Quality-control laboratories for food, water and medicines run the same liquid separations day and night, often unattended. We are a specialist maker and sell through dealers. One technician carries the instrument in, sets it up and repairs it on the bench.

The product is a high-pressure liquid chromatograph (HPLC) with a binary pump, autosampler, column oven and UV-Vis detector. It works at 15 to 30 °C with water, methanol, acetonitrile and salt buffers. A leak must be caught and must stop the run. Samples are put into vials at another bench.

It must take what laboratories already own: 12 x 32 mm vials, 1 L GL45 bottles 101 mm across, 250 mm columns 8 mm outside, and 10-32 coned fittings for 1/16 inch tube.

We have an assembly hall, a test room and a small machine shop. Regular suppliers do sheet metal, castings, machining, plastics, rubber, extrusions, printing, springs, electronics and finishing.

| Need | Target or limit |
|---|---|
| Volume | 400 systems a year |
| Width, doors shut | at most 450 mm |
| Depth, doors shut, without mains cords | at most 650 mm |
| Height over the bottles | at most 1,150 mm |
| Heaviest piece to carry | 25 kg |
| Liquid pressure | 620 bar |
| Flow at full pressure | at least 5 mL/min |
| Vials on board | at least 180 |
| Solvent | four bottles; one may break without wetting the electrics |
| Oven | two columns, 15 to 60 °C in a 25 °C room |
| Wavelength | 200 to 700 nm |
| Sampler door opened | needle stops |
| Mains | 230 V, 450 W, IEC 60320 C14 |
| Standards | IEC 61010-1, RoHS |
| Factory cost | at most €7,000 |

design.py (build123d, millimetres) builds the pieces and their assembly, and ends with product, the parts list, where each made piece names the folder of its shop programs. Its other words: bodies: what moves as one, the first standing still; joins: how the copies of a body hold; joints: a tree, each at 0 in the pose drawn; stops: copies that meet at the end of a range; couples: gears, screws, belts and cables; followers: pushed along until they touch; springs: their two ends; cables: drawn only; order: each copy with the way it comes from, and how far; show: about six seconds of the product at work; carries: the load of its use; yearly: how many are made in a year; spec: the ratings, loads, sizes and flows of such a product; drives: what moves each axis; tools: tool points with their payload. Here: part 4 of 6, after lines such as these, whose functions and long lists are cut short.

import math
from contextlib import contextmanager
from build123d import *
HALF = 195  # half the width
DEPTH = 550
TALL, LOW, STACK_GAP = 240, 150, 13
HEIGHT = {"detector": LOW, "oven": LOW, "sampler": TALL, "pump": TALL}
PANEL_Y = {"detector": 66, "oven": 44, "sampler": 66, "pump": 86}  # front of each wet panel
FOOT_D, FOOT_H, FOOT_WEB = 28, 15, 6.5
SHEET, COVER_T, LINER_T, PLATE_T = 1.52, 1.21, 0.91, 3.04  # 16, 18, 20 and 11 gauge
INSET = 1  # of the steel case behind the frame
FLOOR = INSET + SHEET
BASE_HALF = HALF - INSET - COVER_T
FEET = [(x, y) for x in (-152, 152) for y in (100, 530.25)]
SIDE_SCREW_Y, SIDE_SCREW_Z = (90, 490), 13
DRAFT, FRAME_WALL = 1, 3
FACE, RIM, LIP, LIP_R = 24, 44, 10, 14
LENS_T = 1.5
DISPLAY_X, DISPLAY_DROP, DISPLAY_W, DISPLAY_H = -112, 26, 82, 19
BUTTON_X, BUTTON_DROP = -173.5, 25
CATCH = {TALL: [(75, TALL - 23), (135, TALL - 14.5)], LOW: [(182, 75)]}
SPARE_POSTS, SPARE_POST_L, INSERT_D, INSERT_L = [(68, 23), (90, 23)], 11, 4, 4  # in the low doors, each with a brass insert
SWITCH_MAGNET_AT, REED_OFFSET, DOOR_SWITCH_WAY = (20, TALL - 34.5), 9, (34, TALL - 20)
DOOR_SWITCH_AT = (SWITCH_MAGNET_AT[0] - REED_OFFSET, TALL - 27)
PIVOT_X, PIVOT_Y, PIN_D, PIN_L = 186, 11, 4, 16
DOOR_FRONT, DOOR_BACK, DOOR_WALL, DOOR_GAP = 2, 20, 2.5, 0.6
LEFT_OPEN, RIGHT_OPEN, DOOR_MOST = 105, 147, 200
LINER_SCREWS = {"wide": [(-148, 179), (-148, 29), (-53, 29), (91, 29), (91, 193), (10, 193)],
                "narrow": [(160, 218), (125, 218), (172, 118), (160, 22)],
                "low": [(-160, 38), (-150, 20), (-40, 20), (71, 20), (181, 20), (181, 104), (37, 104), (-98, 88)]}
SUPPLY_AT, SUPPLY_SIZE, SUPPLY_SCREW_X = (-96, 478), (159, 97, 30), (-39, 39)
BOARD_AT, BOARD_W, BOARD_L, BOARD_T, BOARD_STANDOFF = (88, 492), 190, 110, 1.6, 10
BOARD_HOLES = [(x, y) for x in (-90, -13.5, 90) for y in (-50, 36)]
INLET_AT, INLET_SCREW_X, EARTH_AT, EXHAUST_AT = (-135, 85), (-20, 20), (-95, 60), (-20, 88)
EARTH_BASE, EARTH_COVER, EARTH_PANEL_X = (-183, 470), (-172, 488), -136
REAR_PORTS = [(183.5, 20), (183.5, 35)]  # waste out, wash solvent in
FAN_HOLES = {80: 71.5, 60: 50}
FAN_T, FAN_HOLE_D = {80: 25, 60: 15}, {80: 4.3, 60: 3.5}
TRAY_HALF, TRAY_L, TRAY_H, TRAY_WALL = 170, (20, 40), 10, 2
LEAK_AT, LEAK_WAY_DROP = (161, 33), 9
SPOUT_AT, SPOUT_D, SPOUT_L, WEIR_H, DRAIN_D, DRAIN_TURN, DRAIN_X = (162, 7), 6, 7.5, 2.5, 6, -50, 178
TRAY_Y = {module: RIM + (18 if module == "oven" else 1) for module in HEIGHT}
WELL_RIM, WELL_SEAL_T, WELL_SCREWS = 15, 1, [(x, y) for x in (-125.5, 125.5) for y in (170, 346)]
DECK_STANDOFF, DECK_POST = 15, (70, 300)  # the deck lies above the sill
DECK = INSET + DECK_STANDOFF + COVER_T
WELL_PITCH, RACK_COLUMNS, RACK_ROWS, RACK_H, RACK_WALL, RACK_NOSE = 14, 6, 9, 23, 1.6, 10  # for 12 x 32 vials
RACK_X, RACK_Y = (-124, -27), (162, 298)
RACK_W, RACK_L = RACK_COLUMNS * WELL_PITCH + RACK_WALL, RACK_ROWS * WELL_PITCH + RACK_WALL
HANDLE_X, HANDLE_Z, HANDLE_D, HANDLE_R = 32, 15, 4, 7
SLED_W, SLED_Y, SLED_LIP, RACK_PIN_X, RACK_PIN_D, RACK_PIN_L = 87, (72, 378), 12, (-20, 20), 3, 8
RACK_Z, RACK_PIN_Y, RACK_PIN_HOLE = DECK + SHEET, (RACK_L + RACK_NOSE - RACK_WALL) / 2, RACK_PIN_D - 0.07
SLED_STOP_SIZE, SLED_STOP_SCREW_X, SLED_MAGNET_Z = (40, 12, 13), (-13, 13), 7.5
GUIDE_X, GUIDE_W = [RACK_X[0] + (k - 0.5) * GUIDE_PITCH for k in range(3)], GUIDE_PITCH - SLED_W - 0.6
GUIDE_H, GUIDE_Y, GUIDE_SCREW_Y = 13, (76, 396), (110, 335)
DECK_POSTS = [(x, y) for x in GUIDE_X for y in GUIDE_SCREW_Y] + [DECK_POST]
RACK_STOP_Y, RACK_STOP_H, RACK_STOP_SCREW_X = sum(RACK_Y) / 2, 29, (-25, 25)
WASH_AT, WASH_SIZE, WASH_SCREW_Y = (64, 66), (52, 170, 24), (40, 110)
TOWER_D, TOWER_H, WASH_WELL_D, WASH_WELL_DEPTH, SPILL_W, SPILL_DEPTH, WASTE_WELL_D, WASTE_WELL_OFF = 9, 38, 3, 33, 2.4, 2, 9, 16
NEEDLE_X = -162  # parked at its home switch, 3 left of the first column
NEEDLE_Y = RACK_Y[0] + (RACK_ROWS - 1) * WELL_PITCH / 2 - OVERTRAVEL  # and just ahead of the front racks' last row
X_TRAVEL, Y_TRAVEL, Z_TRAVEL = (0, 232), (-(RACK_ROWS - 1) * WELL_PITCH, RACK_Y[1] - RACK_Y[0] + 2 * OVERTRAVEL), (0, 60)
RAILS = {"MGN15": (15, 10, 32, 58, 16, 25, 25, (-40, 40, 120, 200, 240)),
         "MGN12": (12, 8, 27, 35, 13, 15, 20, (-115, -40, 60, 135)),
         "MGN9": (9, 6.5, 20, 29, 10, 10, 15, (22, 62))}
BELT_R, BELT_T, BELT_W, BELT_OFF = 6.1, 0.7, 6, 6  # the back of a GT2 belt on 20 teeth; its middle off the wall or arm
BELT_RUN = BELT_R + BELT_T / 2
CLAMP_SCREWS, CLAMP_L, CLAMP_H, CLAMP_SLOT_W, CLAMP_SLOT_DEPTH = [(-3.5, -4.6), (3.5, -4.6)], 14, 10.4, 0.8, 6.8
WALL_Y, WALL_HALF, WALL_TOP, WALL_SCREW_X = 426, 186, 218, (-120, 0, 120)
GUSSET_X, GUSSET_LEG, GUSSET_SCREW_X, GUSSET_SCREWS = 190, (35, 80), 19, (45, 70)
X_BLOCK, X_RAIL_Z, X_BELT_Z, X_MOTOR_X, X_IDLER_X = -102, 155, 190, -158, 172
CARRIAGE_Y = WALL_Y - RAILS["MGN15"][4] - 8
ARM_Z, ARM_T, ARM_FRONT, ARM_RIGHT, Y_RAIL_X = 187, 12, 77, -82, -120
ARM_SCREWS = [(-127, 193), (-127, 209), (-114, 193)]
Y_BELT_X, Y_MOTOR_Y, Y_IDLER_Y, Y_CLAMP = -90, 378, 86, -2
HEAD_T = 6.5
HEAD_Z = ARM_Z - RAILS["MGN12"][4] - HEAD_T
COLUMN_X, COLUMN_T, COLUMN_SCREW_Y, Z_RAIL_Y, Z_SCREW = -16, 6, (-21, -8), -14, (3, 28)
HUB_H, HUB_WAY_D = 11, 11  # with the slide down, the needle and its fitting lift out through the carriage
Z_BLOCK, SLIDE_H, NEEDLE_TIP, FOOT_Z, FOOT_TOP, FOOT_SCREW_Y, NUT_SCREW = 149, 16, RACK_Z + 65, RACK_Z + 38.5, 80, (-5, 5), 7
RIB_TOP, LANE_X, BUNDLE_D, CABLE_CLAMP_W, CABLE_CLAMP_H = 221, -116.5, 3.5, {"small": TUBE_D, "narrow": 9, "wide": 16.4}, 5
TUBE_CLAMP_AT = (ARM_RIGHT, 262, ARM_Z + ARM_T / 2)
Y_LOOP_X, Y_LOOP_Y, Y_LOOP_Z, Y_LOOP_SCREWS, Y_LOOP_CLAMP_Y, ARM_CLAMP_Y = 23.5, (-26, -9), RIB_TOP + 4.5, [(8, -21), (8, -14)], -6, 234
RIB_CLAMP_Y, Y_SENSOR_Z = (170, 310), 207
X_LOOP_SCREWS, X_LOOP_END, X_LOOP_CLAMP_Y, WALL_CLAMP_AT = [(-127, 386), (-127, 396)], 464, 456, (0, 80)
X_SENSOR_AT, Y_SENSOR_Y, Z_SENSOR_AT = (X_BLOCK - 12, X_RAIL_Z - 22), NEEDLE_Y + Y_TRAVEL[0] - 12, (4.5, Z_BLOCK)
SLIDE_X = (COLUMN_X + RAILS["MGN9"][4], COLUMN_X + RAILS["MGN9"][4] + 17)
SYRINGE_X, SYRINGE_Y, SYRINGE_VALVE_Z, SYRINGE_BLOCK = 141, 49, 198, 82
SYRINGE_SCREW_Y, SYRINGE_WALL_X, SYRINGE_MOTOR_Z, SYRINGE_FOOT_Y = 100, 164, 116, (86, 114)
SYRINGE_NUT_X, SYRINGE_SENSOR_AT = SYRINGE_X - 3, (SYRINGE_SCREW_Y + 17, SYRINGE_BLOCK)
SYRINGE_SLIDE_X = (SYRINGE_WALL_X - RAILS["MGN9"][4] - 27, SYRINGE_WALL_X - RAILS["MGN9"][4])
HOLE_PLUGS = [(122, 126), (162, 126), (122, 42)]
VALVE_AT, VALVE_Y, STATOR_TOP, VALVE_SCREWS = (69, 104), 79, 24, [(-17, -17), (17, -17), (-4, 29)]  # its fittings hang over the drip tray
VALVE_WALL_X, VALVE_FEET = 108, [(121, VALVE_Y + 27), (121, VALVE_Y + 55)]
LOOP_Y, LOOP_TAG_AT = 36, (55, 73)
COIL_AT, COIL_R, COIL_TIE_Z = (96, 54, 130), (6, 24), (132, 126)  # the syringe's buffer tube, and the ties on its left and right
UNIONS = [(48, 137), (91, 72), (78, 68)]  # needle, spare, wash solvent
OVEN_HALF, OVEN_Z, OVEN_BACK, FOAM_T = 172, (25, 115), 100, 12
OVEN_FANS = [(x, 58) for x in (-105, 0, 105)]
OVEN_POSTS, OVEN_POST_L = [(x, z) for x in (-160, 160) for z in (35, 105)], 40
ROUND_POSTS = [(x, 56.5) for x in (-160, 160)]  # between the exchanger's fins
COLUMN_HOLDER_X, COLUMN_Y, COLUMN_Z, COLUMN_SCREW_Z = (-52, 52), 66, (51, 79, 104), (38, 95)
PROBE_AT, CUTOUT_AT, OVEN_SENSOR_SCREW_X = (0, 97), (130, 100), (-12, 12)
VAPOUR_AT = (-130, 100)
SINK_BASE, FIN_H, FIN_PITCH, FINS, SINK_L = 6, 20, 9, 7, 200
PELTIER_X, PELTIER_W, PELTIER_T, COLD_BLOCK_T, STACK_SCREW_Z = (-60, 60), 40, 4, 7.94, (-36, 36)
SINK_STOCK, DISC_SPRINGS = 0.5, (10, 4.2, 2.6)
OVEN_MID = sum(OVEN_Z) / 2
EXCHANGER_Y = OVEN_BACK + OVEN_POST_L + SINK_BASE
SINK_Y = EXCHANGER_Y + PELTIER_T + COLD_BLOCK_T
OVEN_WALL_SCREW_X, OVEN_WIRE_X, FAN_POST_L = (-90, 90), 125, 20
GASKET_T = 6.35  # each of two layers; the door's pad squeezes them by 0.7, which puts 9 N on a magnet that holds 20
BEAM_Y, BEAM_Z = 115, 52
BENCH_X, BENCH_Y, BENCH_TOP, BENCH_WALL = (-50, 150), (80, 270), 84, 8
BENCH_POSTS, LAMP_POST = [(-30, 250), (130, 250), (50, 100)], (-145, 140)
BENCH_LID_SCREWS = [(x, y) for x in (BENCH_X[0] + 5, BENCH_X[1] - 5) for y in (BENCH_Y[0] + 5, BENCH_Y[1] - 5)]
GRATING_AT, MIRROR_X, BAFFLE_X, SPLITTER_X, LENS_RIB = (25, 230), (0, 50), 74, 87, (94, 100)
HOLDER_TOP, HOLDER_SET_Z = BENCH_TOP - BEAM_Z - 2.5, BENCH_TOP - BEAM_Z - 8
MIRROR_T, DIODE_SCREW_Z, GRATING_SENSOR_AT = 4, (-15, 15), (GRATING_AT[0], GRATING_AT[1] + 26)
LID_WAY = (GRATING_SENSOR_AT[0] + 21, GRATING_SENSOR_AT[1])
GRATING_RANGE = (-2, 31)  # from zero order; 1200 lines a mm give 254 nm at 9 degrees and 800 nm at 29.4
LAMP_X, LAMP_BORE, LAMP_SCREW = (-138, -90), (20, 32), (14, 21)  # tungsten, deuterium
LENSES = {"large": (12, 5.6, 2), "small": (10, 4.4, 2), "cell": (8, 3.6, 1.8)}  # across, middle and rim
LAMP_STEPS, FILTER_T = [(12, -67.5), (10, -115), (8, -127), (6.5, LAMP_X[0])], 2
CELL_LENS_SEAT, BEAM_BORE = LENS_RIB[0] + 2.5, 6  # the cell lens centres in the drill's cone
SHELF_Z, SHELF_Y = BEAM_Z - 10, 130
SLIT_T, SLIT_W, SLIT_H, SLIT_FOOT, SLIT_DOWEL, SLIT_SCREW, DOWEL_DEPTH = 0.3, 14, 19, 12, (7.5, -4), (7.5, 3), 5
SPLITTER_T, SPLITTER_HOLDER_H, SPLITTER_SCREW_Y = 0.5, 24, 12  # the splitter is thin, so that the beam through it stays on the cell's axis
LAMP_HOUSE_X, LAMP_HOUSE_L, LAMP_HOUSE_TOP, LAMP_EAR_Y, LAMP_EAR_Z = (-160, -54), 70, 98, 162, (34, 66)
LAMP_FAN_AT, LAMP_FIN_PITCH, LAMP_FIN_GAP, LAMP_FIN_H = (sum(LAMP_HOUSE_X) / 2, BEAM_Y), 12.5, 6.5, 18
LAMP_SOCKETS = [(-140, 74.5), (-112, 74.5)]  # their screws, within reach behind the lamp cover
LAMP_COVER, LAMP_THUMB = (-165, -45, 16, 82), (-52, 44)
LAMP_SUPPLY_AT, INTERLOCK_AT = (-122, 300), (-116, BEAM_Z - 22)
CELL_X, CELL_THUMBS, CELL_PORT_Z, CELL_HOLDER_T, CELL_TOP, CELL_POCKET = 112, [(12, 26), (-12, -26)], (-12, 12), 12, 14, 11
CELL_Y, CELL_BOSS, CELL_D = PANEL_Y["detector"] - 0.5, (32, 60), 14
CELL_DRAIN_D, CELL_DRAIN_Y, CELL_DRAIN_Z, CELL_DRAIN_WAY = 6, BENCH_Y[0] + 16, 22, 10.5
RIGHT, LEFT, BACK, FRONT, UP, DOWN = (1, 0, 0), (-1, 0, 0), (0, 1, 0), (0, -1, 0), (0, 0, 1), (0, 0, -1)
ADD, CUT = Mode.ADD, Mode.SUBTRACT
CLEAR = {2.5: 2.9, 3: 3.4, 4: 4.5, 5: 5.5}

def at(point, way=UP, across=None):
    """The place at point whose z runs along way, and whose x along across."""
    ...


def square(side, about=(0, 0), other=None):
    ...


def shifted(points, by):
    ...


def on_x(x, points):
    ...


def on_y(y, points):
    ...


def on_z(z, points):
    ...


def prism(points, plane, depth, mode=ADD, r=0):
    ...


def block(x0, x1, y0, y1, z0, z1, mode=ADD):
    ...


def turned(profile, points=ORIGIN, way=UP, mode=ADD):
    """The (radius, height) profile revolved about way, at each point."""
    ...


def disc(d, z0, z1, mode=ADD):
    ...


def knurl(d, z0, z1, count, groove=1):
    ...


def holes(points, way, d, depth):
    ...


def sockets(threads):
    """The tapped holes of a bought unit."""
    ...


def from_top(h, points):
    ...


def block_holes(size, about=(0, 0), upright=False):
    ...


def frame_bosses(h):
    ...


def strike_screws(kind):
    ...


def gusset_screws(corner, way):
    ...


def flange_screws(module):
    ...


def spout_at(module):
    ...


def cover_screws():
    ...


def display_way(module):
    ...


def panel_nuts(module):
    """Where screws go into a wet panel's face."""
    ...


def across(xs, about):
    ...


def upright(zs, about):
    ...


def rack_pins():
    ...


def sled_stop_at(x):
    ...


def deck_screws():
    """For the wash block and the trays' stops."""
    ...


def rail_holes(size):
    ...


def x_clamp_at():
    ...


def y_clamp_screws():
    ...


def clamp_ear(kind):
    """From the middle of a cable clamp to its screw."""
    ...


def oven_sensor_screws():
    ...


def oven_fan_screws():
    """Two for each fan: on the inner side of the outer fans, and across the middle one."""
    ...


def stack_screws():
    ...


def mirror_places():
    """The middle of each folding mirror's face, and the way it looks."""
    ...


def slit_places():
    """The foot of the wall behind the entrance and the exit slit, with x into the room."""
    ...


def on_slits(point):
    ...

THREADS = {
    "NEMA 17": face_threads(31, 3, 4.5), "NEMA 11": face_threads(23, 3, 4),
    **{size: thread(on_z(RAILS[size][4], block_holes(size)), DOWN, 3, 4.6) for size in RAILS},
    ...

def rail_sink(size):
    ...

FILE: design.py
def make_flow_cell():
    beam, floor = CELL_Y - BEAM_Y, CELL_HOLDER_T - CELL_POCKET
    with BuildPart() as cell:
        prism(square(14.2, other=37.8), Plane.XY.offset(CELL_TOP), floor - CELL_TOP, r=3.6)
        turned([(0, beam - 8), (CELL_D / 2 - 0.6, beam - 8), (CELL_D / 2 - 0.02, beam - 7), (CELL_D / 2 - 0.02, -8), (CELL_D / 2 + 0.02, -7.5), (CELL_D / 2 + 0.02, floor), (0, floor)])
        holes([(-CELL_D / 2, 0, beam)], RIGHT, 1, CELL_D)
        sockets(THREADS["cell"])
    return cell.part


def lens_on_step(kind, bore):
    """From the step that a lens lies on, round a bore, to the lens's middle."""
    d, t, rim = LENSES[kind]
    r, sag = d / 2 - 0.05, (t - rim) / 2
    curve = (r ** 2 + sag ** 2) / (2 * sag)
    return t / 2 - curve + math.sqrt(curve ** 2 - (bore / 2) ** 2)


def make_lens(d, t, rim):
    """Biconvex, for a bore of d."""
    r = d / 2 - 0.05
    with BuildPart() as lens:
        with BuildSketch(Plane.XZ):
            with BuildLine():
                TangentArc((0, t / 2), (r, rim / 2), tangent=(1, 0))
                Line((r, rim / 2), (r, -rim / 2))
                TangentArc((0, -t / 2), (r, -rim / 2), tangent=(1, 0))
                Line((0, -t / 2), (0, t / 2))
            make_face()
        revolve(axis=Axis.Z)
    return lens.part


def make_order_filter():
    with BuildPart() as glass:
        disc(LAMP_STEPS[2][0] - 0.1, 0, FILTER_T)
    return glass.part


def make_lamp_connector():
    with BuildPart() as connector:
        block(-15, 3.2, -3.2, 3.2, 0, 2.9)
        block(-15, -4, -3.2, 3.2, 0, 6)
        block(-14.2, -4.8, -2.6, 2.6, 6, 9)  # the lamp's plug
        disc(CLEAR[3], 0, 2.9, CUT)
    return connector.part


def make_thumbscrew(length):
    with BuildPart() as screw:
        turned([(0, -length), (1.5, -length), (1.5, 0), (3.5, 0), (3.5, 3), (7, 3), (7, 8.5), (6.3, 9), (0, 9)])
        knurl(14, 3, 9, 24, 0.7)
        block(-8, 8, -0.6, 0.6, 7.5, 9, CUT)
    return screw.part


# ---------------------------------------------------------------- where each copy goes, in the order of assembly
PLACES, BODIES, JOINS, JOINTS, STOPS, COUPLES, FOLLOWERS, SPRINGS, DRIVES, CABLES = {}, {"frame": []}, [], [], [], [], [], [], [], []
BENCH = [{"at": Location(), "body": "frame", "steps": []}]  # the groups that are being built, innermost last


def world(point):
    return [round(v, 3) for v in (BENCH[-1]["at"] * Pos(point)).position]


def heading(way):
    return [round(v, 5) for v in (BENCH[-1]["at"] * Pos(way)).position - BENCH[-1]["at"].position]


def step(names, way, travel, **words):
    moves = {"path": [heading(m) for m in words.pop("path")]} if "path" in words else {"from": heading(way), "travel": travel} if way else {}
    BENCH[-1]["steps"].append({"put": names, **moves, **words})


def place(piece, places, body=None):
    names = []
    for where in places if isinstance(places, list) else [places]:
        PLACES.setdefault(piece, []).append(BENCH[-1]["at"] * where)
        names.append(f"{piece}-{len(PLACES[piece])}")
    BODIES.setdefault(body or BENCH[-1]["body"], []).extend(names)
    return names


def fit(piece, places=Location(), way=UP, travel=40, body=None, join=None, **words):
    """Puts copies of a piece in; join: how, and to which copy."""
    names = place(piece, places, body)
    step(names, way, travel, **words)
    JOINS.extend([name, join[1], join[0]] for name in names if join)
    return names if isinstance(places, list) else names[0]


def unit(parts, way=UP, travel=40):
    """Puts the parts of one bought unit in together: piece, place and body of each."""
    names = [place(*part)[0] for part in parts]
    step(names, way, travel)
    return names


def screws(piece, points, out):
    return fit(piece, [at(p, out) for p in points], out, float(piece.split(",")[0].rpartition("x")[2]) + 2)


def clinch(sheet, points, out):
    """Self-clinching nuts on the sheet's face that looks out."""
    if points:
        fit("Clinch nut", [at(p, out) for p in points], out, 4, join=("press", sheet))


def earth_stud(sheet, point, out, t=SHEET):
    """From the sheet's far face, with ring terminal and nut. Its hole is masked, so it bites into bare steel."""
    fit("Earth stud", at(point, out), tuple(-Vector(out)), 12, join=("press", sheet))
    fit("Earth tag", at(point, out) * Pos(0, 0, t), out, 10)
    fit("Nut M4", at(point, out) * Pos(0, 0, t + 0.8), out, 10)


@contextmanager
def group(name, way, travel, at=Location(), body=None, **words):
    BENCH.append({"at": BENCH[-1]["at"] * at, "body": body or BENCH[-1]["body"], "steps": []})
    yield
    steps = BENCH.pop()["steps"]
    BENCH[-1]["steps"].append({"group": name, "steps": steps})
    step(["@" + name], way, travel, **words)


def joint(name, kind, on, point, axis, span=None, **words):
    JOINTS.append({"name": name, "type": kind, "on": on, "moves": name, "at": world(point), "axis": heading(axis), **({"range": list(span)} if span else {}), **words})


def drive(name, by, rated, peak, speed):
    DRIVES.append({"joint": name, "by": by, "rated": rated, "peak": peak, "speed": speed, "brake": False})


def cable(d, finish, *points, r=12):
    """Straight from point to point, round the corners at radius r. A point lies on the frame, or is (body, point)."""
    on = [(p[0], Vector(p[1])) if isinstance(p[0], str) else ("frame", Vector(p)) for p in points]
    legs = [b - a for (_, a), (_, b) in zip(on, on[1:])]
    through = [(*on[0], legs[0])]
    for k, ((body, p), before, after) in enumerate(zip(on[1:], legs, legs[1:])):
        room = min(before.length * (0.49 if k else 0.98), after.length * (0.49 if k < len(legs) - 2 else 0.98))
        back = min(room, r * math.tan(math.radians(before.get_angle(after)) / 2))
        through += [(body, p - before.normalized() * back, before), (body, p + after.normalized() * back, after)]
    through.append((*on[-1], legs[-1]))
    CABLES.append({"d": d, "finish": finish, "through": [[body, world(tuple(p)), heading(tuple(way.normalized()))] for body, p, way in through]})


def on_panel(module, points, off=0, way=FRONT):
    return [at((x, PANEL_Y[module] - off, z), way) for x, z in points]


def build_base(module):
    base = fit(f"{module.capitalize()} base")
    posts = shifted(BOARD_HOLES, BOARD_AT)
    clinch(base, on_z(FLOOR, FEET), UP)
    for side in (-1, 1):
        clinch(base, on_x(side * (BASE_HALF - SHEET), [(y, SIDE_SCREW_Z) for y in SIDE_SCREW_Y]), (-side, 0, 0))
    earth_stud(base, (*EARTH_BASE, INSET), UP)
    fit("Board standoff", [Pos(p) for p in on_z(INSET, posts)], DOWN, 14, join=("press", base))
    if module == "sampler":
        fit("Deck standoff", [Pos(p) for p in on_z(INSET, DECK_POSTS)], DOWN, 16, join=("press", base))
    feet = fit("Foot", [at(p, DOWN) for p in on_z(INSET, FEET)], DOWN, 10)
    screws("Button screw M3x10", on_z(INSET - FOOT_WEB, FEET), DOWN)
    fit("Power supply", Pos(*SUPPLY_AT, FLOOR))
    screws("Button screw M3x6", on_z(INSET, across(SUPPLY_SCREW_X, SUPPLY_AT)), DOWN)
    fit("Controller board", Pos(*BOARD_AT, INSET + BOARD_STANDOFF))
    screws("Button screw M3x6", on_z(INSET + BOARD_STANDOFF + BOARD_T, posts), UP)
    return base, feet


def build_front(module, dress=None):
    """The wet panel with what it carries, and the frame on it."""
    h = HEIGHT[module]
    with group(f"{module} front", FRONT, 120):
        panel = fit(f"{module.capitalize()} panel")
        clinch(panel, on_z(FLOOR + SHEET, flange_screws(module)[:2]), UP)
        clinch(panel, on_z(h - INSET - COVER_T - SHEET, cover_screws()[:2]), DOWN)
        clinch(panel, on_y(PANEL_Y[module] + SHEET, panel_nuts(module)), BACK)
        earth_stud(panel, (EARTH_PANEL_X, PANEL_Y[module] + 10, FLOOR), UP)
        fit("Grommet", at(display_way(module), FRONT), FRONT, 8)
        if dress:
            dress(panel)
        with group(f"{module} frame", FRONT, 40):
            frame = fit("Tall frame" if h == TALL else "Low frame")
            fit("Display", at((DISPLAY_X, FACE + LENS_T + FRAME_WALL, h - DISPLAY_DROP), BACK), BACK, 20, join=("glue", frame))
            fit("Display lens", Pos(0, 0, h), FRONT, 30, join=("glue", frame))
            fit("Light guide", Pos(0, 0, h), FRONT, 30, join=("glue", frame))
            fit("Power button", at((BUTTON_X, FACE, h - BUTTON_DROP), FRONT), FRONT, 30)
            fit("Button nut", at((BUTTON_X, FACE + FRAME_WALL, h - BUTTON_DROP), BACK), BACK, 20)
            pieces = ("Magnet", "Bar magnet") if h == TALL else ("Large magnet",)
            magnets = [fit(piece, at(p, FRONT), FRONT, 30, join=("glue", frame)) for piece, p in zip(pieces, on_y(FACE + 1, CATCH[h]))]
            if module == "sampler":
                fit("Door switch", at(on_y(FACE + FRAME_WALL, [DOOR_SWITCH_AT])[0], BACK), BACK, 20, join=("glue", frame))
        screws("Tapping screw 3.5x9.5", on_y(RIM + SHEET, frame_bosses(h)), BACK)
    screws("Button screw M3x6", on_z(INSET, flange_screws(module)[:2]), DOWN)
    return panel, frame, magnets


def build_drain(tray, spout, *hose):
    """The elbow on a tray's spout, and its waste hose."""
    where = Pos(spout) * Pos(0, 0, -SPOUT_L) * Rot(0, 0, DRAIN_TURN)
    fit("Drain elbow", where, DOWN, 8, join=("press", tray))
    barb, ahead = (tuple((where * Pos(0, y, -2.6)).position) for y in (7, 21))
    cable(DRAIN_D, SILICONE, barb, ahead, *hose, r=3 * DRAIN_D)


def build_tray(module, base, panel=None):
    """Drip tray with its drain, drip lip and leak sensor."""
    y, (x, v), z = PANEL_Y[module], spout_at(module), FLOOR - SPOUT_L - 2.6
    moves = {} if module == "oven" else {"path": [(0, 0, 9), (0, -0.8, 0), (0, 0, 13), (0, -90, 0)]}
    tray = fit("Deep drip tray" if module == "pump" else "Drip tray", Pos(0, TRAY_Y[module], FLOOR), join=("rests", base), **moves)
    build_drain(tray, (x, v, FLOOR), (DRAIN_X, DEPTH + 10, z))
    if panel:
        fit("Drip lip", Pos(0, y, FLOOR + TRAY_H), path=[(0, 0, 4.5), (0, -90, 0)], join=("glue", panel))
        fit("Leak sensor", on_panel(module, [LEAK_AT]), path=[(0, -2.3, 0), (0, 0, 13), (0, -80, 0)])
        screws("Button screw M3x8", on_y(y - 5, [LEAK_AT]), FRONT)


def build_door(module, kind, frame, magnet):
    h, side, name = HEIGHT[module], 1 if kind == "narrow" else -1, f"{module} {kind} door"
    pivot, turn = (side * PIVOT_X, PIVOT_Y, 0), RIGHT_OPEN if side > 0 else -LEFT_OPEN
    swung = Pos(pivot) * Rot(0, 0, turn) * Pos(-Vector(pivot))
    with group(name, (side * 0.5, -math.sqrt(0.75), 0), 50, swung, name):
        door = fit(f"{kind.capitalize()} door")
        if kind == "wide":
            fit("Door window", way=BACK, join=("glue", door))
            if module == "sampler":
                fit("Magnet", at(on_y(DOOR_BACK, [SWITCH_MAGNET_AT])[0], FRONT), BACK, join=("glue", door))
        if kind == "low":
            posts = on_y(DOOR_FRONT + DOOR_WALL + SPARE_POST_L, from_top(h, SPARE_POSTS))
            fit("Door insert", [at(p, BACK) for p in posts], BACK, 8, join=("press", door))
            if module == "oven":
                screws("Button screw M3x6", posts, BACK)
        strike = liner = fit(f"{kind.capitalize()} liner", way=BACK)
        screws("Tapping screw 2.9x9.5", on_y(DOOR_BACK, LINER_SCREWS[kind]), BACK)
        if kind != "narrow":
            strike = fit("Strike", at(on_y(DOOR_BACK, CATCH[h])[0], FRONT, RIGHT if kind == "wide" else UP), BACK)
            screws("Tapping screw 2.9x9.5", on_y(DOOR_BACK, strike_screws(kind)), BACK)
            fit("Button cap", at((BUTTON_X, DOOR_FRONT + DOOR_WALL + 6, h - BUTTON_DROP), BACK), BACK, join=("glue", door))
        if module == "oven":
            fit("Door pad", way=BACK, join=("glue", liner))
    fit("Door washer", Pos(side * PIVOT_X, PIVOT_Y, LIP - 0.14), FRONT, 20)
    fit("Door pin", Pos(pivot), DOWN, 20, join=("press", frame))
    fit("Door pin", at((*pivot[:2], h - 0.6), DOWN), UP, 20, join=("press", frame))
    shut, wide = -turn, side * DOOR_MOST - turn
    joint(name, "hinge", "frame", (*pivot[:2], h / 2), UP, sorted((shut, wide)))
    STOPS.extend([{"joint": name, "at": shut, "between": [strike, magnet]}, {"joint": name, "at": wide, "between": [door, frame]}])


def close_module(module, frame, magnets):
    """Rear panel, cover and doors."""
    h, inner = HEIGHT[module], DEPTH - SHEET
    with group(f"{module} rear", BACK, 70):
        rear = fit("Tall rear panel" if h == TALL else "Low rear panel")
        clinch(rear, on_z(FLOOR + SHEET, flange_screws(module)[2:]), UP)
        clinch(rear, on_z(h - INSET - COVER_T - SHEET, cover_screws()[2:]), DOWN)
        clinch(rear, on_y(inner, across(INLET_SCREW_X, INLET_AT)), FRONT)
        earth_stud(rear, on_y(DEPTH, [EARTH_AT])[0], FRONT)
        if h == TALL:
            fit("Grommet", [at(p, BACK) for p in on_y(DEPTH, REAR_PORTS)], BACK, 8)
        fit("Mains inlet", at(on_y(DEPTH, [INLET_AT])[0], BACK, LEFT), BACK)
        screws("Button screw M3x6", on_y(DEPTH + 2.5, across(INLET_SCREW_X, INLET_AT)), BACK)
        fit("Case fan", at(on_y(inner, [EXHAUST_AT])[0], FRONT), FRONT)
        screws("Tapping screw 4.8x9.5", on_y(DEPTH, square(FAN_HOLES[80], EXHAUST_AT)), BACK)
    screws("Button screw M3x6", on_z(INSET, flange_screws(module)[2:]), DOWN)
    with group(f"{module} cover", UP, h + 10):
        cover = fit({"pump": "Pump cover", "sampler": "Sampler cover"}.get(module, "Low cover"))
        earth_stud(cover, (*EARTH_COVER, h - INSET), DOWN, COVER_T)
        clinch(cover, on_z(h - INSET - COVER_T, WELL_SCREWS if module == "pump" else []), DOWN)
    for side in (-1, 1):
        screws("Button screw M3x6", on_x(side * (HALF - INSET), [(y, SIDE_SCREW_Z) for y in SIDE_SCREW_Y]), (side, 0, 0))
    screws("Button screw M3x6", on_z(h - INSET, cover_screws()), UP)
    for kind, magnet in zip(("wide", "narrow") if h == TALL else ("low",), magnets):
        build_door(module, kind, frame, magnet)
    return cover

def build_detector():
    base, feet = build_base("detector")
    (x0, x1), (y0, _), top = BENCH_X, BENCH_Y, BENCH_TOP + PLATE_T
    with group("optics", UP, 100):
        bench = fit("Optical bench")
        fit("Folding mirror", [at((*p, BEAM_Z), (-u, -v, 0), UP) for p, (u, v) in mirror_places()], UP, join=("glue", bench))
        fit("Slit dowel", [Pos(p) * Pos(0, 0, -DOWEL_DEPTH) for p in on_slits(SLIT_DOWEL)], UP, 50, join=("press", bench))
        fit("Slit", slit_places(), UP, 45)
        screws("Button screw M3x6", on_slits((*SLIT_SCREW, SLIT_T)), UP)
        fit("Cell lens", at((CELL_LENS_SEAT + LENSES["cell"][2] / 2, BEAM_Y, BEAM_Z), RIGHT), RIGHT, 60, join=("glue", bench))
        with group("splitter", UP, 45, Pos(SPLITTER_X, BEAM_Y, SHELF_Z)):
            holder = fit("Splitter holder")
            fit("Beam splitter", Rot(0, 0, -45), FRONT, 20, join=("glue", holder))
        screws("Cap screw M3x30", [(SPLITTER_X, BEAM_Y + SPLITTER_SCREW_Y, SHELF_Z + SPLITTER_HOLDER_H)], UP)
        fit("Tube barb", at((CELL_X, y0, CELL_DRAIN_Z), FRONT), FRONT, 8)
        for point, out in (((x1, BEAM_Y, BEAM_Z), RIGHT), ((SPLITTER_X, y0, BEAM_Z), FRONT)):
            fit("Photodiode", at(point, out), out)
            screws("Button screw M3x8", [tuple(Vector(point) + Vector(out) * 3 + Vector(0, 0, k)) for k in DIODE_SCREW_Z], out)
        with group("bench lid", UP, 60):
            fit("Bench lid", Pos(0, 0, BENCH_TOP))
            shaft = at((*GRATING_AT, top), DOWN, FRONT)
            motor = unit([("Grating motor", shaft), ("Grating shaft", shaft, "grating")])
            screws("Button screw M3x6", on_z(BENCH_TOP, square(23, GRATING_AT)), DOWN)
            fit("Edge sensor", at((*GRATING_SENSOR_AT, BENCH_TOP), DOWN), DOWN)
            screws("Button screw M3x6", [(*GRATING_SENSOR_AT, BENCH_TOP - 2.9)], DOWN)
            holder = fit("Grating holder", Pos(*GRATING_AT, BEAM_Z), DOWN, body="grating")
            fit("Set screw M3x5, thread lock", at((GRATING_AT[0], GRATING_AT[1] - 7.5, BEAM_Z + HOLDER_SET_Z), FRONT), FRONT, 8, "grating")
            fit("Grating", at((*GRATING_AT, BEAM_Z - 1), BACK), FRONT, body="grating", join=("glue", holder))
            fit("Lid grommet", Pos(*LID_WAY, top), UP, 8)
        screws("Button screw M3x8", on_z(top, BENCH_LID_SCREWS), UP)
        fit("Lamp spacer", Pos(LAMP_HOUSE_X[1], 0, 0), LEFT, 10)
        with group("lamp house", LEFT, 40):
            house = fit("Lamp house")
            # Up to 400 nm the deuterium lamp burns alone, and from there the tungsten lamp, whose filter leaves it no second order under 800.
            # The wavelength scale is set on the zero order and on the deuterium lamp's own lines at 486.0 and 656.1 nm (grating at 17.4 and 23.8 degrees).
            fit("Order filter", at((LAMP_STEPS[2][1], BEAM_Y, BEAM_Z), RIGHT), RIGHT, 80, join=("glue", house))
            for piece, kind, k in (("Condenser lens", "small", 1), ("Large condenser lens", "large", 0)):
                x = LAMP_STEPS[k][1] + lens_on_step(kind, LAMP_STEPS[k + 1][0])
                fit(piece, at((x, BEAM_Y, BEAM_Z), RIGHT), RIGHT, 70, join=("glue", house))
            fit("Lamp fan", at((*LAMP_FAN_AT, LAMP_HOUSE_TOP + FAN_T[60]), DOWN))
            screws("Cap screw M3x20", on_z(LAMP_HOUSE_TOP + FAN_T[60], square(FAN_HOLES[60], LAMP_FAN_AT)[::2]), UP)
            fit("Lamp connector", [at(p, FRONT) for p in on_y(y0, LAMP_SOCKETS)], FRONT)
            screws("Button screw M3x6", on_y(y0 - 2.9, LAMP_SOCKETS), FRONT)
        screws("Cap screw M4x16", on_x(LAMP_HOUSE_X[1] - 6, [(LAMP_EAR_Y, z) for z in LAMP_EAR_Z]), LEFT)
        where = at(on_y(y0, [INTERLOCK_AT])[0], FRONT, LEFT)
        unit([("Cover switch", where), ("Cover switch plunger", where)], FRONT)
        screws("Button screw M3x6", on_y(y0 - 2.9, [INTERLOCK_AT]), FRONT)
        fit("Bench post", [Pos(p) for p in on_z(FLOOR, [*BENCH_POSTS, LAMP_POST])], DOWN, 10)
    screws("Button screw M4x8", on_z(INSET, [*BENCH_POSTS, LAMP_POST]), DOWN)
    joint("grating", "hinge", "frame", (*GRATING_AT, BEAM_Z + HOLDER_SET_Z), UP, GRATING_RANGE)
    drive("grating", motor, 1.5, 3, 20)
    fit("Lamp supply", Pos(*LAMP_SUPPLY_AT, FLOOR))
    screws("Button screw M3x6", on_z(INSET, across(SUPPLY_SCREW_X, LAMP_SUPPLY_AT)), DOWN)
    panel, frame, magnets = build_front("detector")
    build_tray("detector", base, panel)
    for piece, x, screw in zip(("Tungsten lamp", "Deuterium lamp"), LAMP_X, LAMP_SCREW):
        fit(piece, at((x, y0, BEAM_Z), FRONT), FRONT, 140)
        screws("Cap screw M3x8", on_y(y0 - 3, upright((-screw, screw), (x, BEAM_Z))), FRONT)
    y = PANEL_Y["detector"]
    fit("Lamp cover", at((0, y, 0), FRONT), FRONT, 20)
    fit("Cover thumbscrew", at(on_y(y - PLATE_T, [LAMP_THUMB])[0], FRONT) * Rot(0, 0, -45), FRONT, 10)
    with group("flow cell", FRONT, 130):
        where = at((CELL_X, CELL_Y, BEAM_Z), FRONT)
        holder = fit("Cell holder", where)
        fit("Flow cell", where, FRONT, 80, join=("press", holder))
        fit("Finger nut", [where * Pos(0, z, CELL_TOP) for z in CELL_PORT_Z], FRONT, 10)
    fit("Cell thumbscrew", [where * Pos(*p, CELL_HOLDER_T) * Rot(0, 0, turn) for p, turn in zip(CELL_THUMBS, (50, -65))], FRONT, 40)
    wire_detector()
    return feet, close_module("detector", frame, magnets)


def dress_oven_panel(panel):
    layer = fit("Oven gasket", way=FRONT, join=("glue", panel))
    fit("Oven gasket", Pos(0, -GASKET_T, 0), FRONT, join=("glue", layer))


def build_oven():
    base, feet = build_base("oven")
    build_tray("oven", base)
    inside = OVEN_BACK - COVER_T
    with group("oven chamber", UP, 140):
        fit("Heat exchanger", at((0, EXCHANGER_Y, OVEN_MID), FRONT))
        fit("Rear foam", at((0, EXCHANGER_Y, OVEN_MID), BACK), BACK)
        fit("Peltier module", [at((x, EXCHANGER_Y, OVEN_MID), BACK) for x in PELTIER_X], BACK)
        fit("Cold block", [at((x, EXCHANGER_Y + PELTIER_T, OVEN_MID), BACK) for x in PELTIER_X], BACK)
        fit("Heat sink", at((0, SINK_Y, OVEN_MID), BACK), BACK)
        fit("Oven wall", way=BACK)
        seat, stack = SINK_Y + SINK_BASE + PLATE_T, shifted(stack_screws(), (0, OVEN_MID))
        fit("Disc springs", [at(p, BACK) for p in on_y(seat, stack)], BACK, 10)
        screws("Cap screw M4x30", on_y(seat + DISC_SPRINGS[2], stack), BACK)
        posts, fan = square(FAN_HOLES[80], (0, OVEN_MID)), seat + FAN_POST_L
        fit("Fan post", [at(p, FRONT) for p in on_y(fan, posts)], BACK, 8)
        fit("Case fan", at((0, fan, OVEN_MID), BACK), BACK)
        screws("Cap screw M3x30", on_y(fan + FAN_T[80], posts), BACK)
        fit("Oven post", [at(p, BACK) for p in on_y(OVEN_BACK, OVEN_POSTS)], FRONT, 10)
        fit("Round oven post", [at(p, BACK) for p in on_y(OVEN_BACK, ROUND_POSTS)], FRONT, 30)
        with group("oven liner", FRONT, 40):
            liner = fit("Oven liner")
            fit("Oven dam", Pos(0, 0, OVEN_Z[0] + COVER_T), FRONT, 60, join=("glue", liner))
            # the outer fans blow over the columns, and the middle one draws the air back to the exchanger
            fit("Oven fan", [at((x, OVEN_BACK, z), BACK) if x else at((x, OVEN_BACK + FAN_T[60], z), FRONT) for x, z in OVEN_FANS], BACK)
            screws("Button screw M3x20, thread lock", on_y(inside, oven_fan_screws()), FRONT)
            fit("Nut M3", [at(p, BACK) for p in on_y(OVEN_BACK + FAN_T[60], oven_fan_screws())], BACK, 8)
            fit("Oven probe", at(on_y(OVEN_BACK, [PROBE_AT])[0], FRONT), BACK)
            fit("Thermal cut-out", at(on_y(OVEN_BACK, [CUTOUT_AT])[0], FRONT), BACK)
            fit("Vapour sensor", at(on_y(OVEN_BACK, [VAPOUR_AT])[0], FRONT), BACK)
            screws("Button screw M3x6", on_y(inside, oven_sensor_screws()), FRONT)
            holders = fit("Column holder", [Pos(x, 0, 0) for x in COLUMN_HOLDER_X], FRONT, 60)
            screws("Button screw M3x8", on_y(OVEN_BACK, [(x, z) for x in COLUMN_HOLDER_X for z in COLUMN_SCREW_Z]), BACK)
        screws("Button screw M3x6", on_y(inside, OVEN_POSTS + ROUND_POSTS), FRONT)
        fit("Long foam", Pos(0, 0, OVEN_Z[0] - FOAM_T), DOWN, join=("glue", liner))
        fit("Top foam", Pos(0, 0, OVEN_Z[1]), UP, join=("glue", liner))
        for side in (-1, 1):
            fit("End foam", at((side * OVEN_HALF, 0, OVEN_MID), (side, 0, 0), (0, 0, -side)), (side, 0, 0), join=("glue", liner))
    screws("Button screw M4x8", on_z(INSET, [(x, SINK_Y + SINK_BASE + 16) for x in OVEN_WALL_SCREW_X]), DOWN)
    panel, frame, magnets = build_front("oven", dress_oven_panel)
    for z in COLUMN_Z[:2]:
        with group(f"column at {z}", FRONT, 85):
            column = fit("Column", at((0, COLUMN_Y, z), RIGHT))
            for side in (-1, 1):
                fit("Column plug", at((side * 142, COLUMN_Y, z), (side, 0, 0)), (side, 0, 0), 10)
        JOINS.extend([column, holder, "snap"] for holder in holders)
    wire_oven()
    return feet, close_module("oven", frame, magnets)


def build_slide(name, on, size, rail, where, out, axis, travel):
    """A profile rail with its block and screws, and the joint that it makes."""
    pair = unit([(rail, where, on), (size + " block", where, name)], out)
    seat = RAILS[size][1] - rail_sink(size)
    fit("Cap screw M3x8", [where * Pos(x, 0, seat) for x in rail_holes(size)], out, 14, on)
    joint(name, "slide", on, tuple(where.position), axis, travel)
    STOPS.extend({"joint": name, "at": end, "between": pair[::-1]} for end in travel)


def build_home_sensor(where, out, piece="Home sensor"):
    fit(piece, where, out, 10)
    fit("Button screw M3x6", where * Pos(0, 0, 2.9), out, 8)


def build_cable_clamp(kind, where, out):
    fit(f"{kind.capitalize()} cable clamp", where, out, 10)
    fit("Button screw M3x6", where * Pos(-clamp_ear(kind), 0, 2.9), out, 8)


def build_belt_motor(name, on, motor, pulley, out):
    """A stepper with its pulley; out: the way it comes out."""
    with group(name, out, 40, body=on):
        pair = unit([("Belt stepper", motor), ("Belt stepper shaft", motor, name)])
        wheel = fit("Belt pulley", pulley, tuple(-Vector(out)), 30, name)
        fit("Set screw M3x5, thread lock", pulley * at((7, 0, 8), RIGHT), RIGHT, 8, name)
    joint(name, "hinge", on, tuple(pulley.position), tuple(-Vector(out)))
    return pair, wheel


def build_idler(name, on, where, out):
    pair = unit([("Idler stud", where, on), ("Idler wheel", where * Pos(0, 0, BELT_OFF), name)], out, 10)
    joint(name, "hinge", on, tuple((where * Pos(0, 0, BELT_OFF)).position), out)
    return pair[1]


def build_screw_drive(name, on, top, across_nut):
    """The nut on its slide; the motor follows from above."""
    nut = fit("Lead screw nut", at(top, UP, across_nut), UP, 14, name)
    fit("Cap screw M3x8", [at(top, UP, across_nut) * Pos(x, 0, 3) for x in (-NUT_SCREW, NUT_SCREW)], UP, 10, name)
    return nut


def build_screw_motor(name, on, face, nut):
    motor = unit([("Screw stepper", at(face, DOWN), on), ("Lead screw", at(face, DOWN), name + " screw")], UP, 100)
    joint(name + " screw", "hinge", on, face, UP)
    COUPLES.append({"follows": name + " screw", "drive": name, "ratio": 180, "between": [motor[1], nut], "unit": True})
    drive(name, motor, 120, 200, 40 if name == "needle z" else 10)


def build_gantry():
    per_mm = 360 / 40  # 20 teeth of 2 mm
    fit("Gantry wall")
    build_cable_clamp("wide", at(on_y(WALL_Y + PLATE_T, [WALL_CLAMP_AT])[0], BACK), BACK)
    build_slide("needle x", "frame", "MGN15", "X rail", at((X_BLOCK, WALL_Y, X_RAIL_Z), FRONT), FRONT, RIGHT, X_TRAVEL)
    build_home_sensor(at(on_y(WALL_Y, [X_SENSOR_AT])[0], FRONT, LEFT), FRONT)
    x_motor, x_pulley = build_belt_motor("x motor", "frame", at((X_MOTOR_X, WALL_Y + PLATE_T, X_BELT_Z), FRONT), at((X_MOTOR_X, WALL_Y - BELT_OFF, X_BELT_Z), FRONT), BACK)
    screws("Button screw M3x6", on_y(WALL_Y, square(31, (X_MOTOR_X, X_BELT_Z))), FRONT)
    x_idler = build_idler("x idler", "frame", at((X_IDLER_X, WALL_Y, X_BELT_Z), FRONT), FRONT)
    fit("Nut M4", at((X_IDLER_X, WALL_Y + PLATE_T, X_BELT_Z), BACK), BACK, 8)
    x_belt = fit("X belt", at((X_MOTOR_X, WALL_Y - BELT_OFF, X_BELT_Z), FRONT), None, in_place="wound")
    with group("x arm", FRONT, 40, body="needle x"):
        fit("Y arm")
        fit("X carriage", Pos(0, CARRIAGE_Y, 0), BACK)
        screws("Button screw M4x16", on_y(CARRIAGE_Y + 8, ARM_SCREWS), BACK)
        x_clamp = fit("Belt clamp", at(on_y(CARRIAGE_Y + 11, [x_clamp_at()])[0], BACK, LEFT), BACK)
        screws("Button screw M3x16", on_y(CARRIAGE_Y, shifted(CLAMP_SCREWS, x_clamp_at())), FRONT)
    BENCH[-1]["body"] = "needle x"
    screws("Cap screw M3x12", on_y(CARRIAGE_Y, block_holes("MGN15", (X_BLOCK, X_RAIL_Z))), FRONT)
    build_slide("needle y", "needle x", "MGN12", "Y rail", at((Y_RAIL_X, NEEDLE_Y, ARM_Z), DOWN, BACK), DOWN, BACK, Y_TRAVEL)
    build_home_sensor(at((-132, Y_SENSOR_Y, Y_SENSOR_Z), LEFT, FRONT), LEFT)
    for y in RIB_CLAMP_Y:
        build_cable_clamp("narrow", at((-132, y, Y_SENSOR_Z), LEFT, UP), LEFT)
    belt_z = ARM_Z - BELT_OFF
    y_motor, y_pulley = build_belt_motor("y motor", "needle x", at((Y_BELT_X, Y_MOTOR_Y, ARM_Z + ARM_T), DOWN), at((Y_BELT_X, Y_MOTOR_Y, belt_z)), UP)
    screws("Button screw M3x16", on_z(ARM_Z, square(31, (Y_BELT_X, Y_MOTOR_Y))), DOWN)
    y_idler = build_idler("y idler", "needle x", at((Y_BELT_X, Y_IDLER_Y, ARM_Z), DOWN), DOWN)
    y_belt = fit("Y belt", at((Y_BELT_X, Y_IDLER_Y, belt_z), UP, BACK), None, in_place="wound")
    with group("needle unit", DOWN, 30, Pos(NEEDLE_X, NEEDLE_Y, 0), "needle y"):
        fit("Z column")
        build_slide("needle z", "needle y", "MGN9", "Short rail", at((COLUMN_X, Z_RAIL_Y, Z_BLOCK), RIGHT, DOWN), RIGHT, DOWN, Z_TRAVEL)
        build_home_sensor(at((COLUMN_X, *Z_SENSOR_AT), RIGHT, DOWN), RIGHT)
        fit("Stripper foot", Pos(0, 0, FOOT_Z), RIGHT)
        screws("Cap screw M3x12", on_x(COLUMN_X - COLUMN_T, [(y, FOOT_Z + 7) for y in FOOT_SCREW_Y]), LEFT)
        fit("Needle slide", Pos(0, 0, Z_BLOCK), RIGHT, body="needle z")
        fit("Cap screw M3x20", [at(p, RIGHT) for p in on_x(SLIDE_X[1], block_holes("MGN9", (Z_RAIL_Y, Z_BLOCK), True))], RIGHT, 22, "needle z")
        nut = build_screw_drive("needle z", "needle y", (*Z_SCREW, Z_BLOCK + SLIDE_H / 2), BACK)
        fit("Needle", Pos(0, 0, Z_BLOCK + SLIDE_H / 2), UP, 85, "needle z")
        fit("Steel fitting", Pos(0, 0, Z_BLOCK + SLIDE_H / 2 + HUB_H), UP, 10, "needle z")
        with group("y carriage", UP, 100):
            fit("Y carriage", Pos(0, 0, HEAD_Z))
            build_screw_motor("needle z", "needle y", (*Z_SCREW, HEAD_Z + HEAD_T), nut)
            screws("Button screw M3x10", on_z(HEAD_Z, square(31, Z_SCREW)), DOWN)
            y_clamp = fit("Belt clamp", at((Y_BELT_X - BELT_RUN - NEEDLE_X, Y_CLAMP, HEAD_Z + HEAD_T), UP, FRONT))
            screws("Cap screw M3x12", on_z(HEAD_Z, y_clamp_screws()), DOWN)
        screws("Cap screw M3x12", [(COLUMN_X - COLUMN_T / 2, y, HEAD_Z + HEAD_T) for y in COLUMN_SCREW_Y], UP)
    fit("Button screw M3x10", [at(p, DOWN) for p in on_z(HEAD_Z, block_holes("MGN12", (Y_RAIL_X, NEEDLE_Y), True))], DOWN, 12, "needle y")
    with group("y cable arm", UP, 60, Pos(NEEDLE_X, NEEDLE_Y, 0), "needle y"):
        fit("Y cable arm")
        build_cable_clamp("narrow", Pos(LANE_X - NEEDLE_X, Y_LOOP_CLAMP_Y, Y_LOOP_Z), UP)
    fit("Button screw M3x6", [Pos(p) for p in on_z(HEAD_Z + HEAD_T + SHEET, shifted(Y_LOOP_SCREWS, (NEEDLE_X, NEEDLE_Y)))], UP, 8, "needle y")
    build_cable_clamp("narrow", Pos(LANE_X, ARM_CLAMP_Y, ARM_Z + ARM_T) * Rot(0, 0, 180), UP)
    build_cable_clamp("small", at(TUBE_CLAMP_AT, RIGHT), RIGHT)
    fit("X cable arm", Pos(0, 0, RIB_TOP))
    screws("Button screw M3x8", on_z(RIB_TOP + PLATE_T, X_LOOP_SCREWS), UP)
    build_cable_clamp("wide", Pos(LANE_X, X_LOOP_CLAMP_Y, RIB_TOP + PLATE_T), UP)
    for axis, motor, pulley, idler, belt, clamp in (("x", x_motor, x_pulley, x_idler, x_belt, x_clamp), ("y", y_motor, y_pulley, y_idler, y_belt, y_clamp)):
        COUPLES.append({"follows": f"{axis} motor", "drive": f"needle {axis}", "ratio": per_mm, "between": [pulley, clamp], "belt": belt})
        COUPLES.append({"follows": f"{axis} idler", "drive": f"{axis} motor", "between": [idler, pulley], "belt": belt})
        drive(f"needle {axis}", motor, 28, 44, 200)


def build_rack_tray(name, stop):
    tray, posts = fit("Rack tray", Pos(0, 0, DECK)), across(RACK_STOP_SCREW_X, (0, RACK_STOP_Y))
    fit("Rack pin", [Pos(p) for p in on_z(DECK, rack_pins())], DOWN, 10, join=("press", tray))
    fit("Board standoff", [Pos(p) for p in on_z(DECK, posts)], DOWN, 14, join=("press", tray))
    fit("Rack stop", Pos(0, RACK_STOP_Y, RACK_Z))
    screws("Cap screw M3x30", on_z(RACK_Z + RACK_STOP_H, posts), UP)
    for y, turn in zip(RACK_Y[::-1], (180, 0)):
        with group(f"rack at {y} on the {name}", UP, 40, Pos(0, y, RACK_Z) * Rot(0, 0, turn)):
            rack = fit("Rack")
            washers = fit("Push-on washer", [at((u, RACK_WALL + 0.15 - RACK_L / 2 - RACK_NOSE, HANDLE_Z), BACK) for u in (-HANDLE_X, HANDLE_X)], UP, 16)
            handle = fit("Rack handle", Pos(0, -RACK_L / 2 - RACK_NOSE, HANDLE_Z), FRONT, 16, join=("press", rack))
        JOINS.extend([washer, handle, "press"] for washer in washers)
        JOINS.append([rack, tray, "rests"])
    joint(name, "slide", "frame", (0, RACK_STOP_Y, DECK), FRONT, (0, SLED_Y[1] - SLED_Y[0]), comes_out=True, lifts_off=True)
    STOPS.append({"joint": name, "at": 0, "between": [tray, stop]})


def dress_sampler_panel(panel):
    fit("Hole plug", on_panel("sampler", HOLE_PLUGS), FRONT, 8, join=("snap", panel))
    fit("Grommet", on_panel("sampler", [DOOR_SWITCH_WAY]), FRONT, 8)


def build_sampler():
    base, feet = build_base("sampler")
    y = PANEL_Y["sampler"]
    fit("Gantry gusset", [Pos(-GUSSET_X, WALL_Y, FLOOR), at((GUSSET_X, WALL_Y, FLOOR), FRONT, LEFT)], UP, 90)
    screws("Button screw M4x8", on_z(INSET, gusset_screws(WALL_Y, -1)), DOWN)
    with group("deck", UP, 60):
        fit("Deck", Pos(0, 0, DECK - COVER_T))
        stops = []
        for x in RACK_X:
            with group(f"tray stop at {x}", UP, 20, Pos(*sled_stop_at(x), DECK)):
                stops.append(fit("Tray stop"))
                fit("Magnet", at((0, 0.1 - SLED_STOP_SIZE[1] / 2, SLED_MAGNET_Z), BACK), FRONT, 10, join=("glue", stops[-1]))
        fit("Wash block", Pos(*WASH_AT, DECK))
        screws("Button screw M3x8", on_z(DECK - COVER_T, deck_screws()), DOWN)
        fit("Tube barb", at((WASH_AT[0] + WASH_SIZE[0] / 2, NEEDLE_Y - WASTE_WELL_OFF, DECK + 6), RIGHT), RIGHT, 8)
    screws("Button screw M3x6", [(*DECK_POST, DECK)], UP)
    fit("Rack guide", [Pos(x, 0, DECK) for x in GUIDE_X])
    screws("Cap screw M3x20", on_z(DECK + GUIDE_H, DECK_POSTS[:-1]), UP)
    for side, x, stop in zip(("left", "right"), RACK_X, stops):
        with group(f"{side} rack tray", UP, 60, Pos(x, 0, 0), f"{side} rack tray"):
            build_rack_tray(f"{side} rack tray", stop)
    with group("injection valve", UP, 150):
        fit("Valve bracket")
        where = at(on_y(VALVE_Y + PLATE_T, [VALVE_AT])[0], FRONT)
        valve = unit([("Injection valve", where), ("Injection rotor", where, "injection rotor")], BACK)
        screws("Button screw M3x6", on_y(VALVE_Y, shifted(VALVE_SCREWS, VALVE_AT)), FRONT)
        fit("Bulkhead union", [at(p, FRONT) for p in on_y(VALVE_Y, UNIONS)], FRONT, 12)
        fit("Nut M6", [at(p, BACK) for p in on_y(VALVE_Y + PLATE_T, UNIONS)], BACK, 8)
        fit("Steel fitting", [where * Pos(t["from"]) for t in THREADS["injection"][3:]], FRONT, 10)
    screws("Button screw M4x8", on_z(INSET, VALVE_FEET), DOWN)
    joint("injection rotor", "hinge", "frame", tuple(where.position), FRONT, (0, 60))
    drive("injection rotor", valve, 1.5, 2.5, 300)
    with group("syringe drive", UP, 140):
        fit("Syringe bracket")
        build_slide("syringe", "frame", "MGN9", "Short rail", at((SYRINGE_WALL_X, SYRINGE_SCREW_Y, SYRINGE_BLOCK), LEFT, DOWN), LEFT, DOWN, Z_TRAVEL)
        build_home_sensor(at((SYRINGE_WALL_X, *SYRINGE_SENSOR_AT), LEFT, DOWN), LEFT)
        with group("syringe slide", LEFT, 50, body="syringe"):
            fit("Syringe slide", Pos(0, 0, SYRINGE_BLOCK))
            nut = build_screw_drive("syringe", "frame", (SYRINGE_NUT_X, SYRINGE_SCREW_Y, SYRINGE_BLOCK + SLIDE_H / 2), RIGHT)
        fit("Cap screw M3x30", [at(p, LEFT) for p in on_x(SYRINGE_SLIDE_X[0], block_holes("MGN9", (SYRINGE_SCREW_Y, SYRINGE_BLOCK), True))], LEFT, 32, "syringe")
        build_screw_motor("syringe", "frame", (SYRINGE_NUT_X, SYRINGE_SCREW_Y, SYRINGE_MOTOR_Z), nut)
        screws("Cap screw M3x6", on_z(SYRINGE_MOTOR_Z - PLATE_T, square(31, (SYRINGE_NUT_X, SYRINGE_SCREW_Y))), DOWN)
    screws("Button screw M4x8", [(SYRINGE_WALL_X + 16, v, INSET) for v in SYRINGE_FOOT_Y], DOWN)
    with group("gantry", UP, 250):
        build_gantry()
    screws("Button screw M4x8", [(x, WALL_Y - 14, INSET) for x in WALL_SCREW_X], DOWN)
    screws("Button screw M4x8", on_y(WALL_Y + PLATE_T, gusset_screws(FLOOR, 1)), BACK)
    panel, frame, magnets = build_front("sampler", dress_sampler_panel)
    build_tray("sampler", base, panel)
    with group("syringe", FRONT, 80):
        where = at((SYRINGE_X, y, SYRINGE_VALVE_Z), FRONT)
        fit("Syringe valve", where)
        top = Pos(SYRINGE_X, SYRINGE_Y, SYRINGE_VALVE_Z - 16)
        unit([("Syringe barrel", top), ("Syringe plunger", top, "syringe")], DOWN, 8)
    for side in (-0.5, 0.5):
        out = (side, 0, math.sqrt(0.75))
        fit("Finger nut", at(tuple(Vector(SYRINGE_X, SYRINGE_Y, SYRINGE_VALVE_Z) + Vector(out) * 16), out, BACK), out, 9)
    screws("Cap screw M3x30", on_y(y - 27, across((-10, 10), (SYRINGE_X, SYRINGE_VALVE_Z))), FRONT)
    fit("Cap screw M3x12", at((SYRINGE_X, SYRINGE_Y, SYRINGE_BLOCK), DOWN), DOWN, 14, "syringe")
    fit("Loop tag", at(on_y(LOOP_Y + 0.7, [LOOP_TAG_AT])[0], FRONT) * Rot(0, 0, -8), FRONT)
    fit("Cable tie", [Pos(COIL_AT[0] + side * COIL_R[0] * math.sqrt(0.75), COIL_AT[1] + 2.1 - side * 0.4, z) for side, z in zip((-1, 1), COIL_TIE_Z)], FRONT)
    wire_sampler()
    return feet, close_module("sampler", frame, magnets)
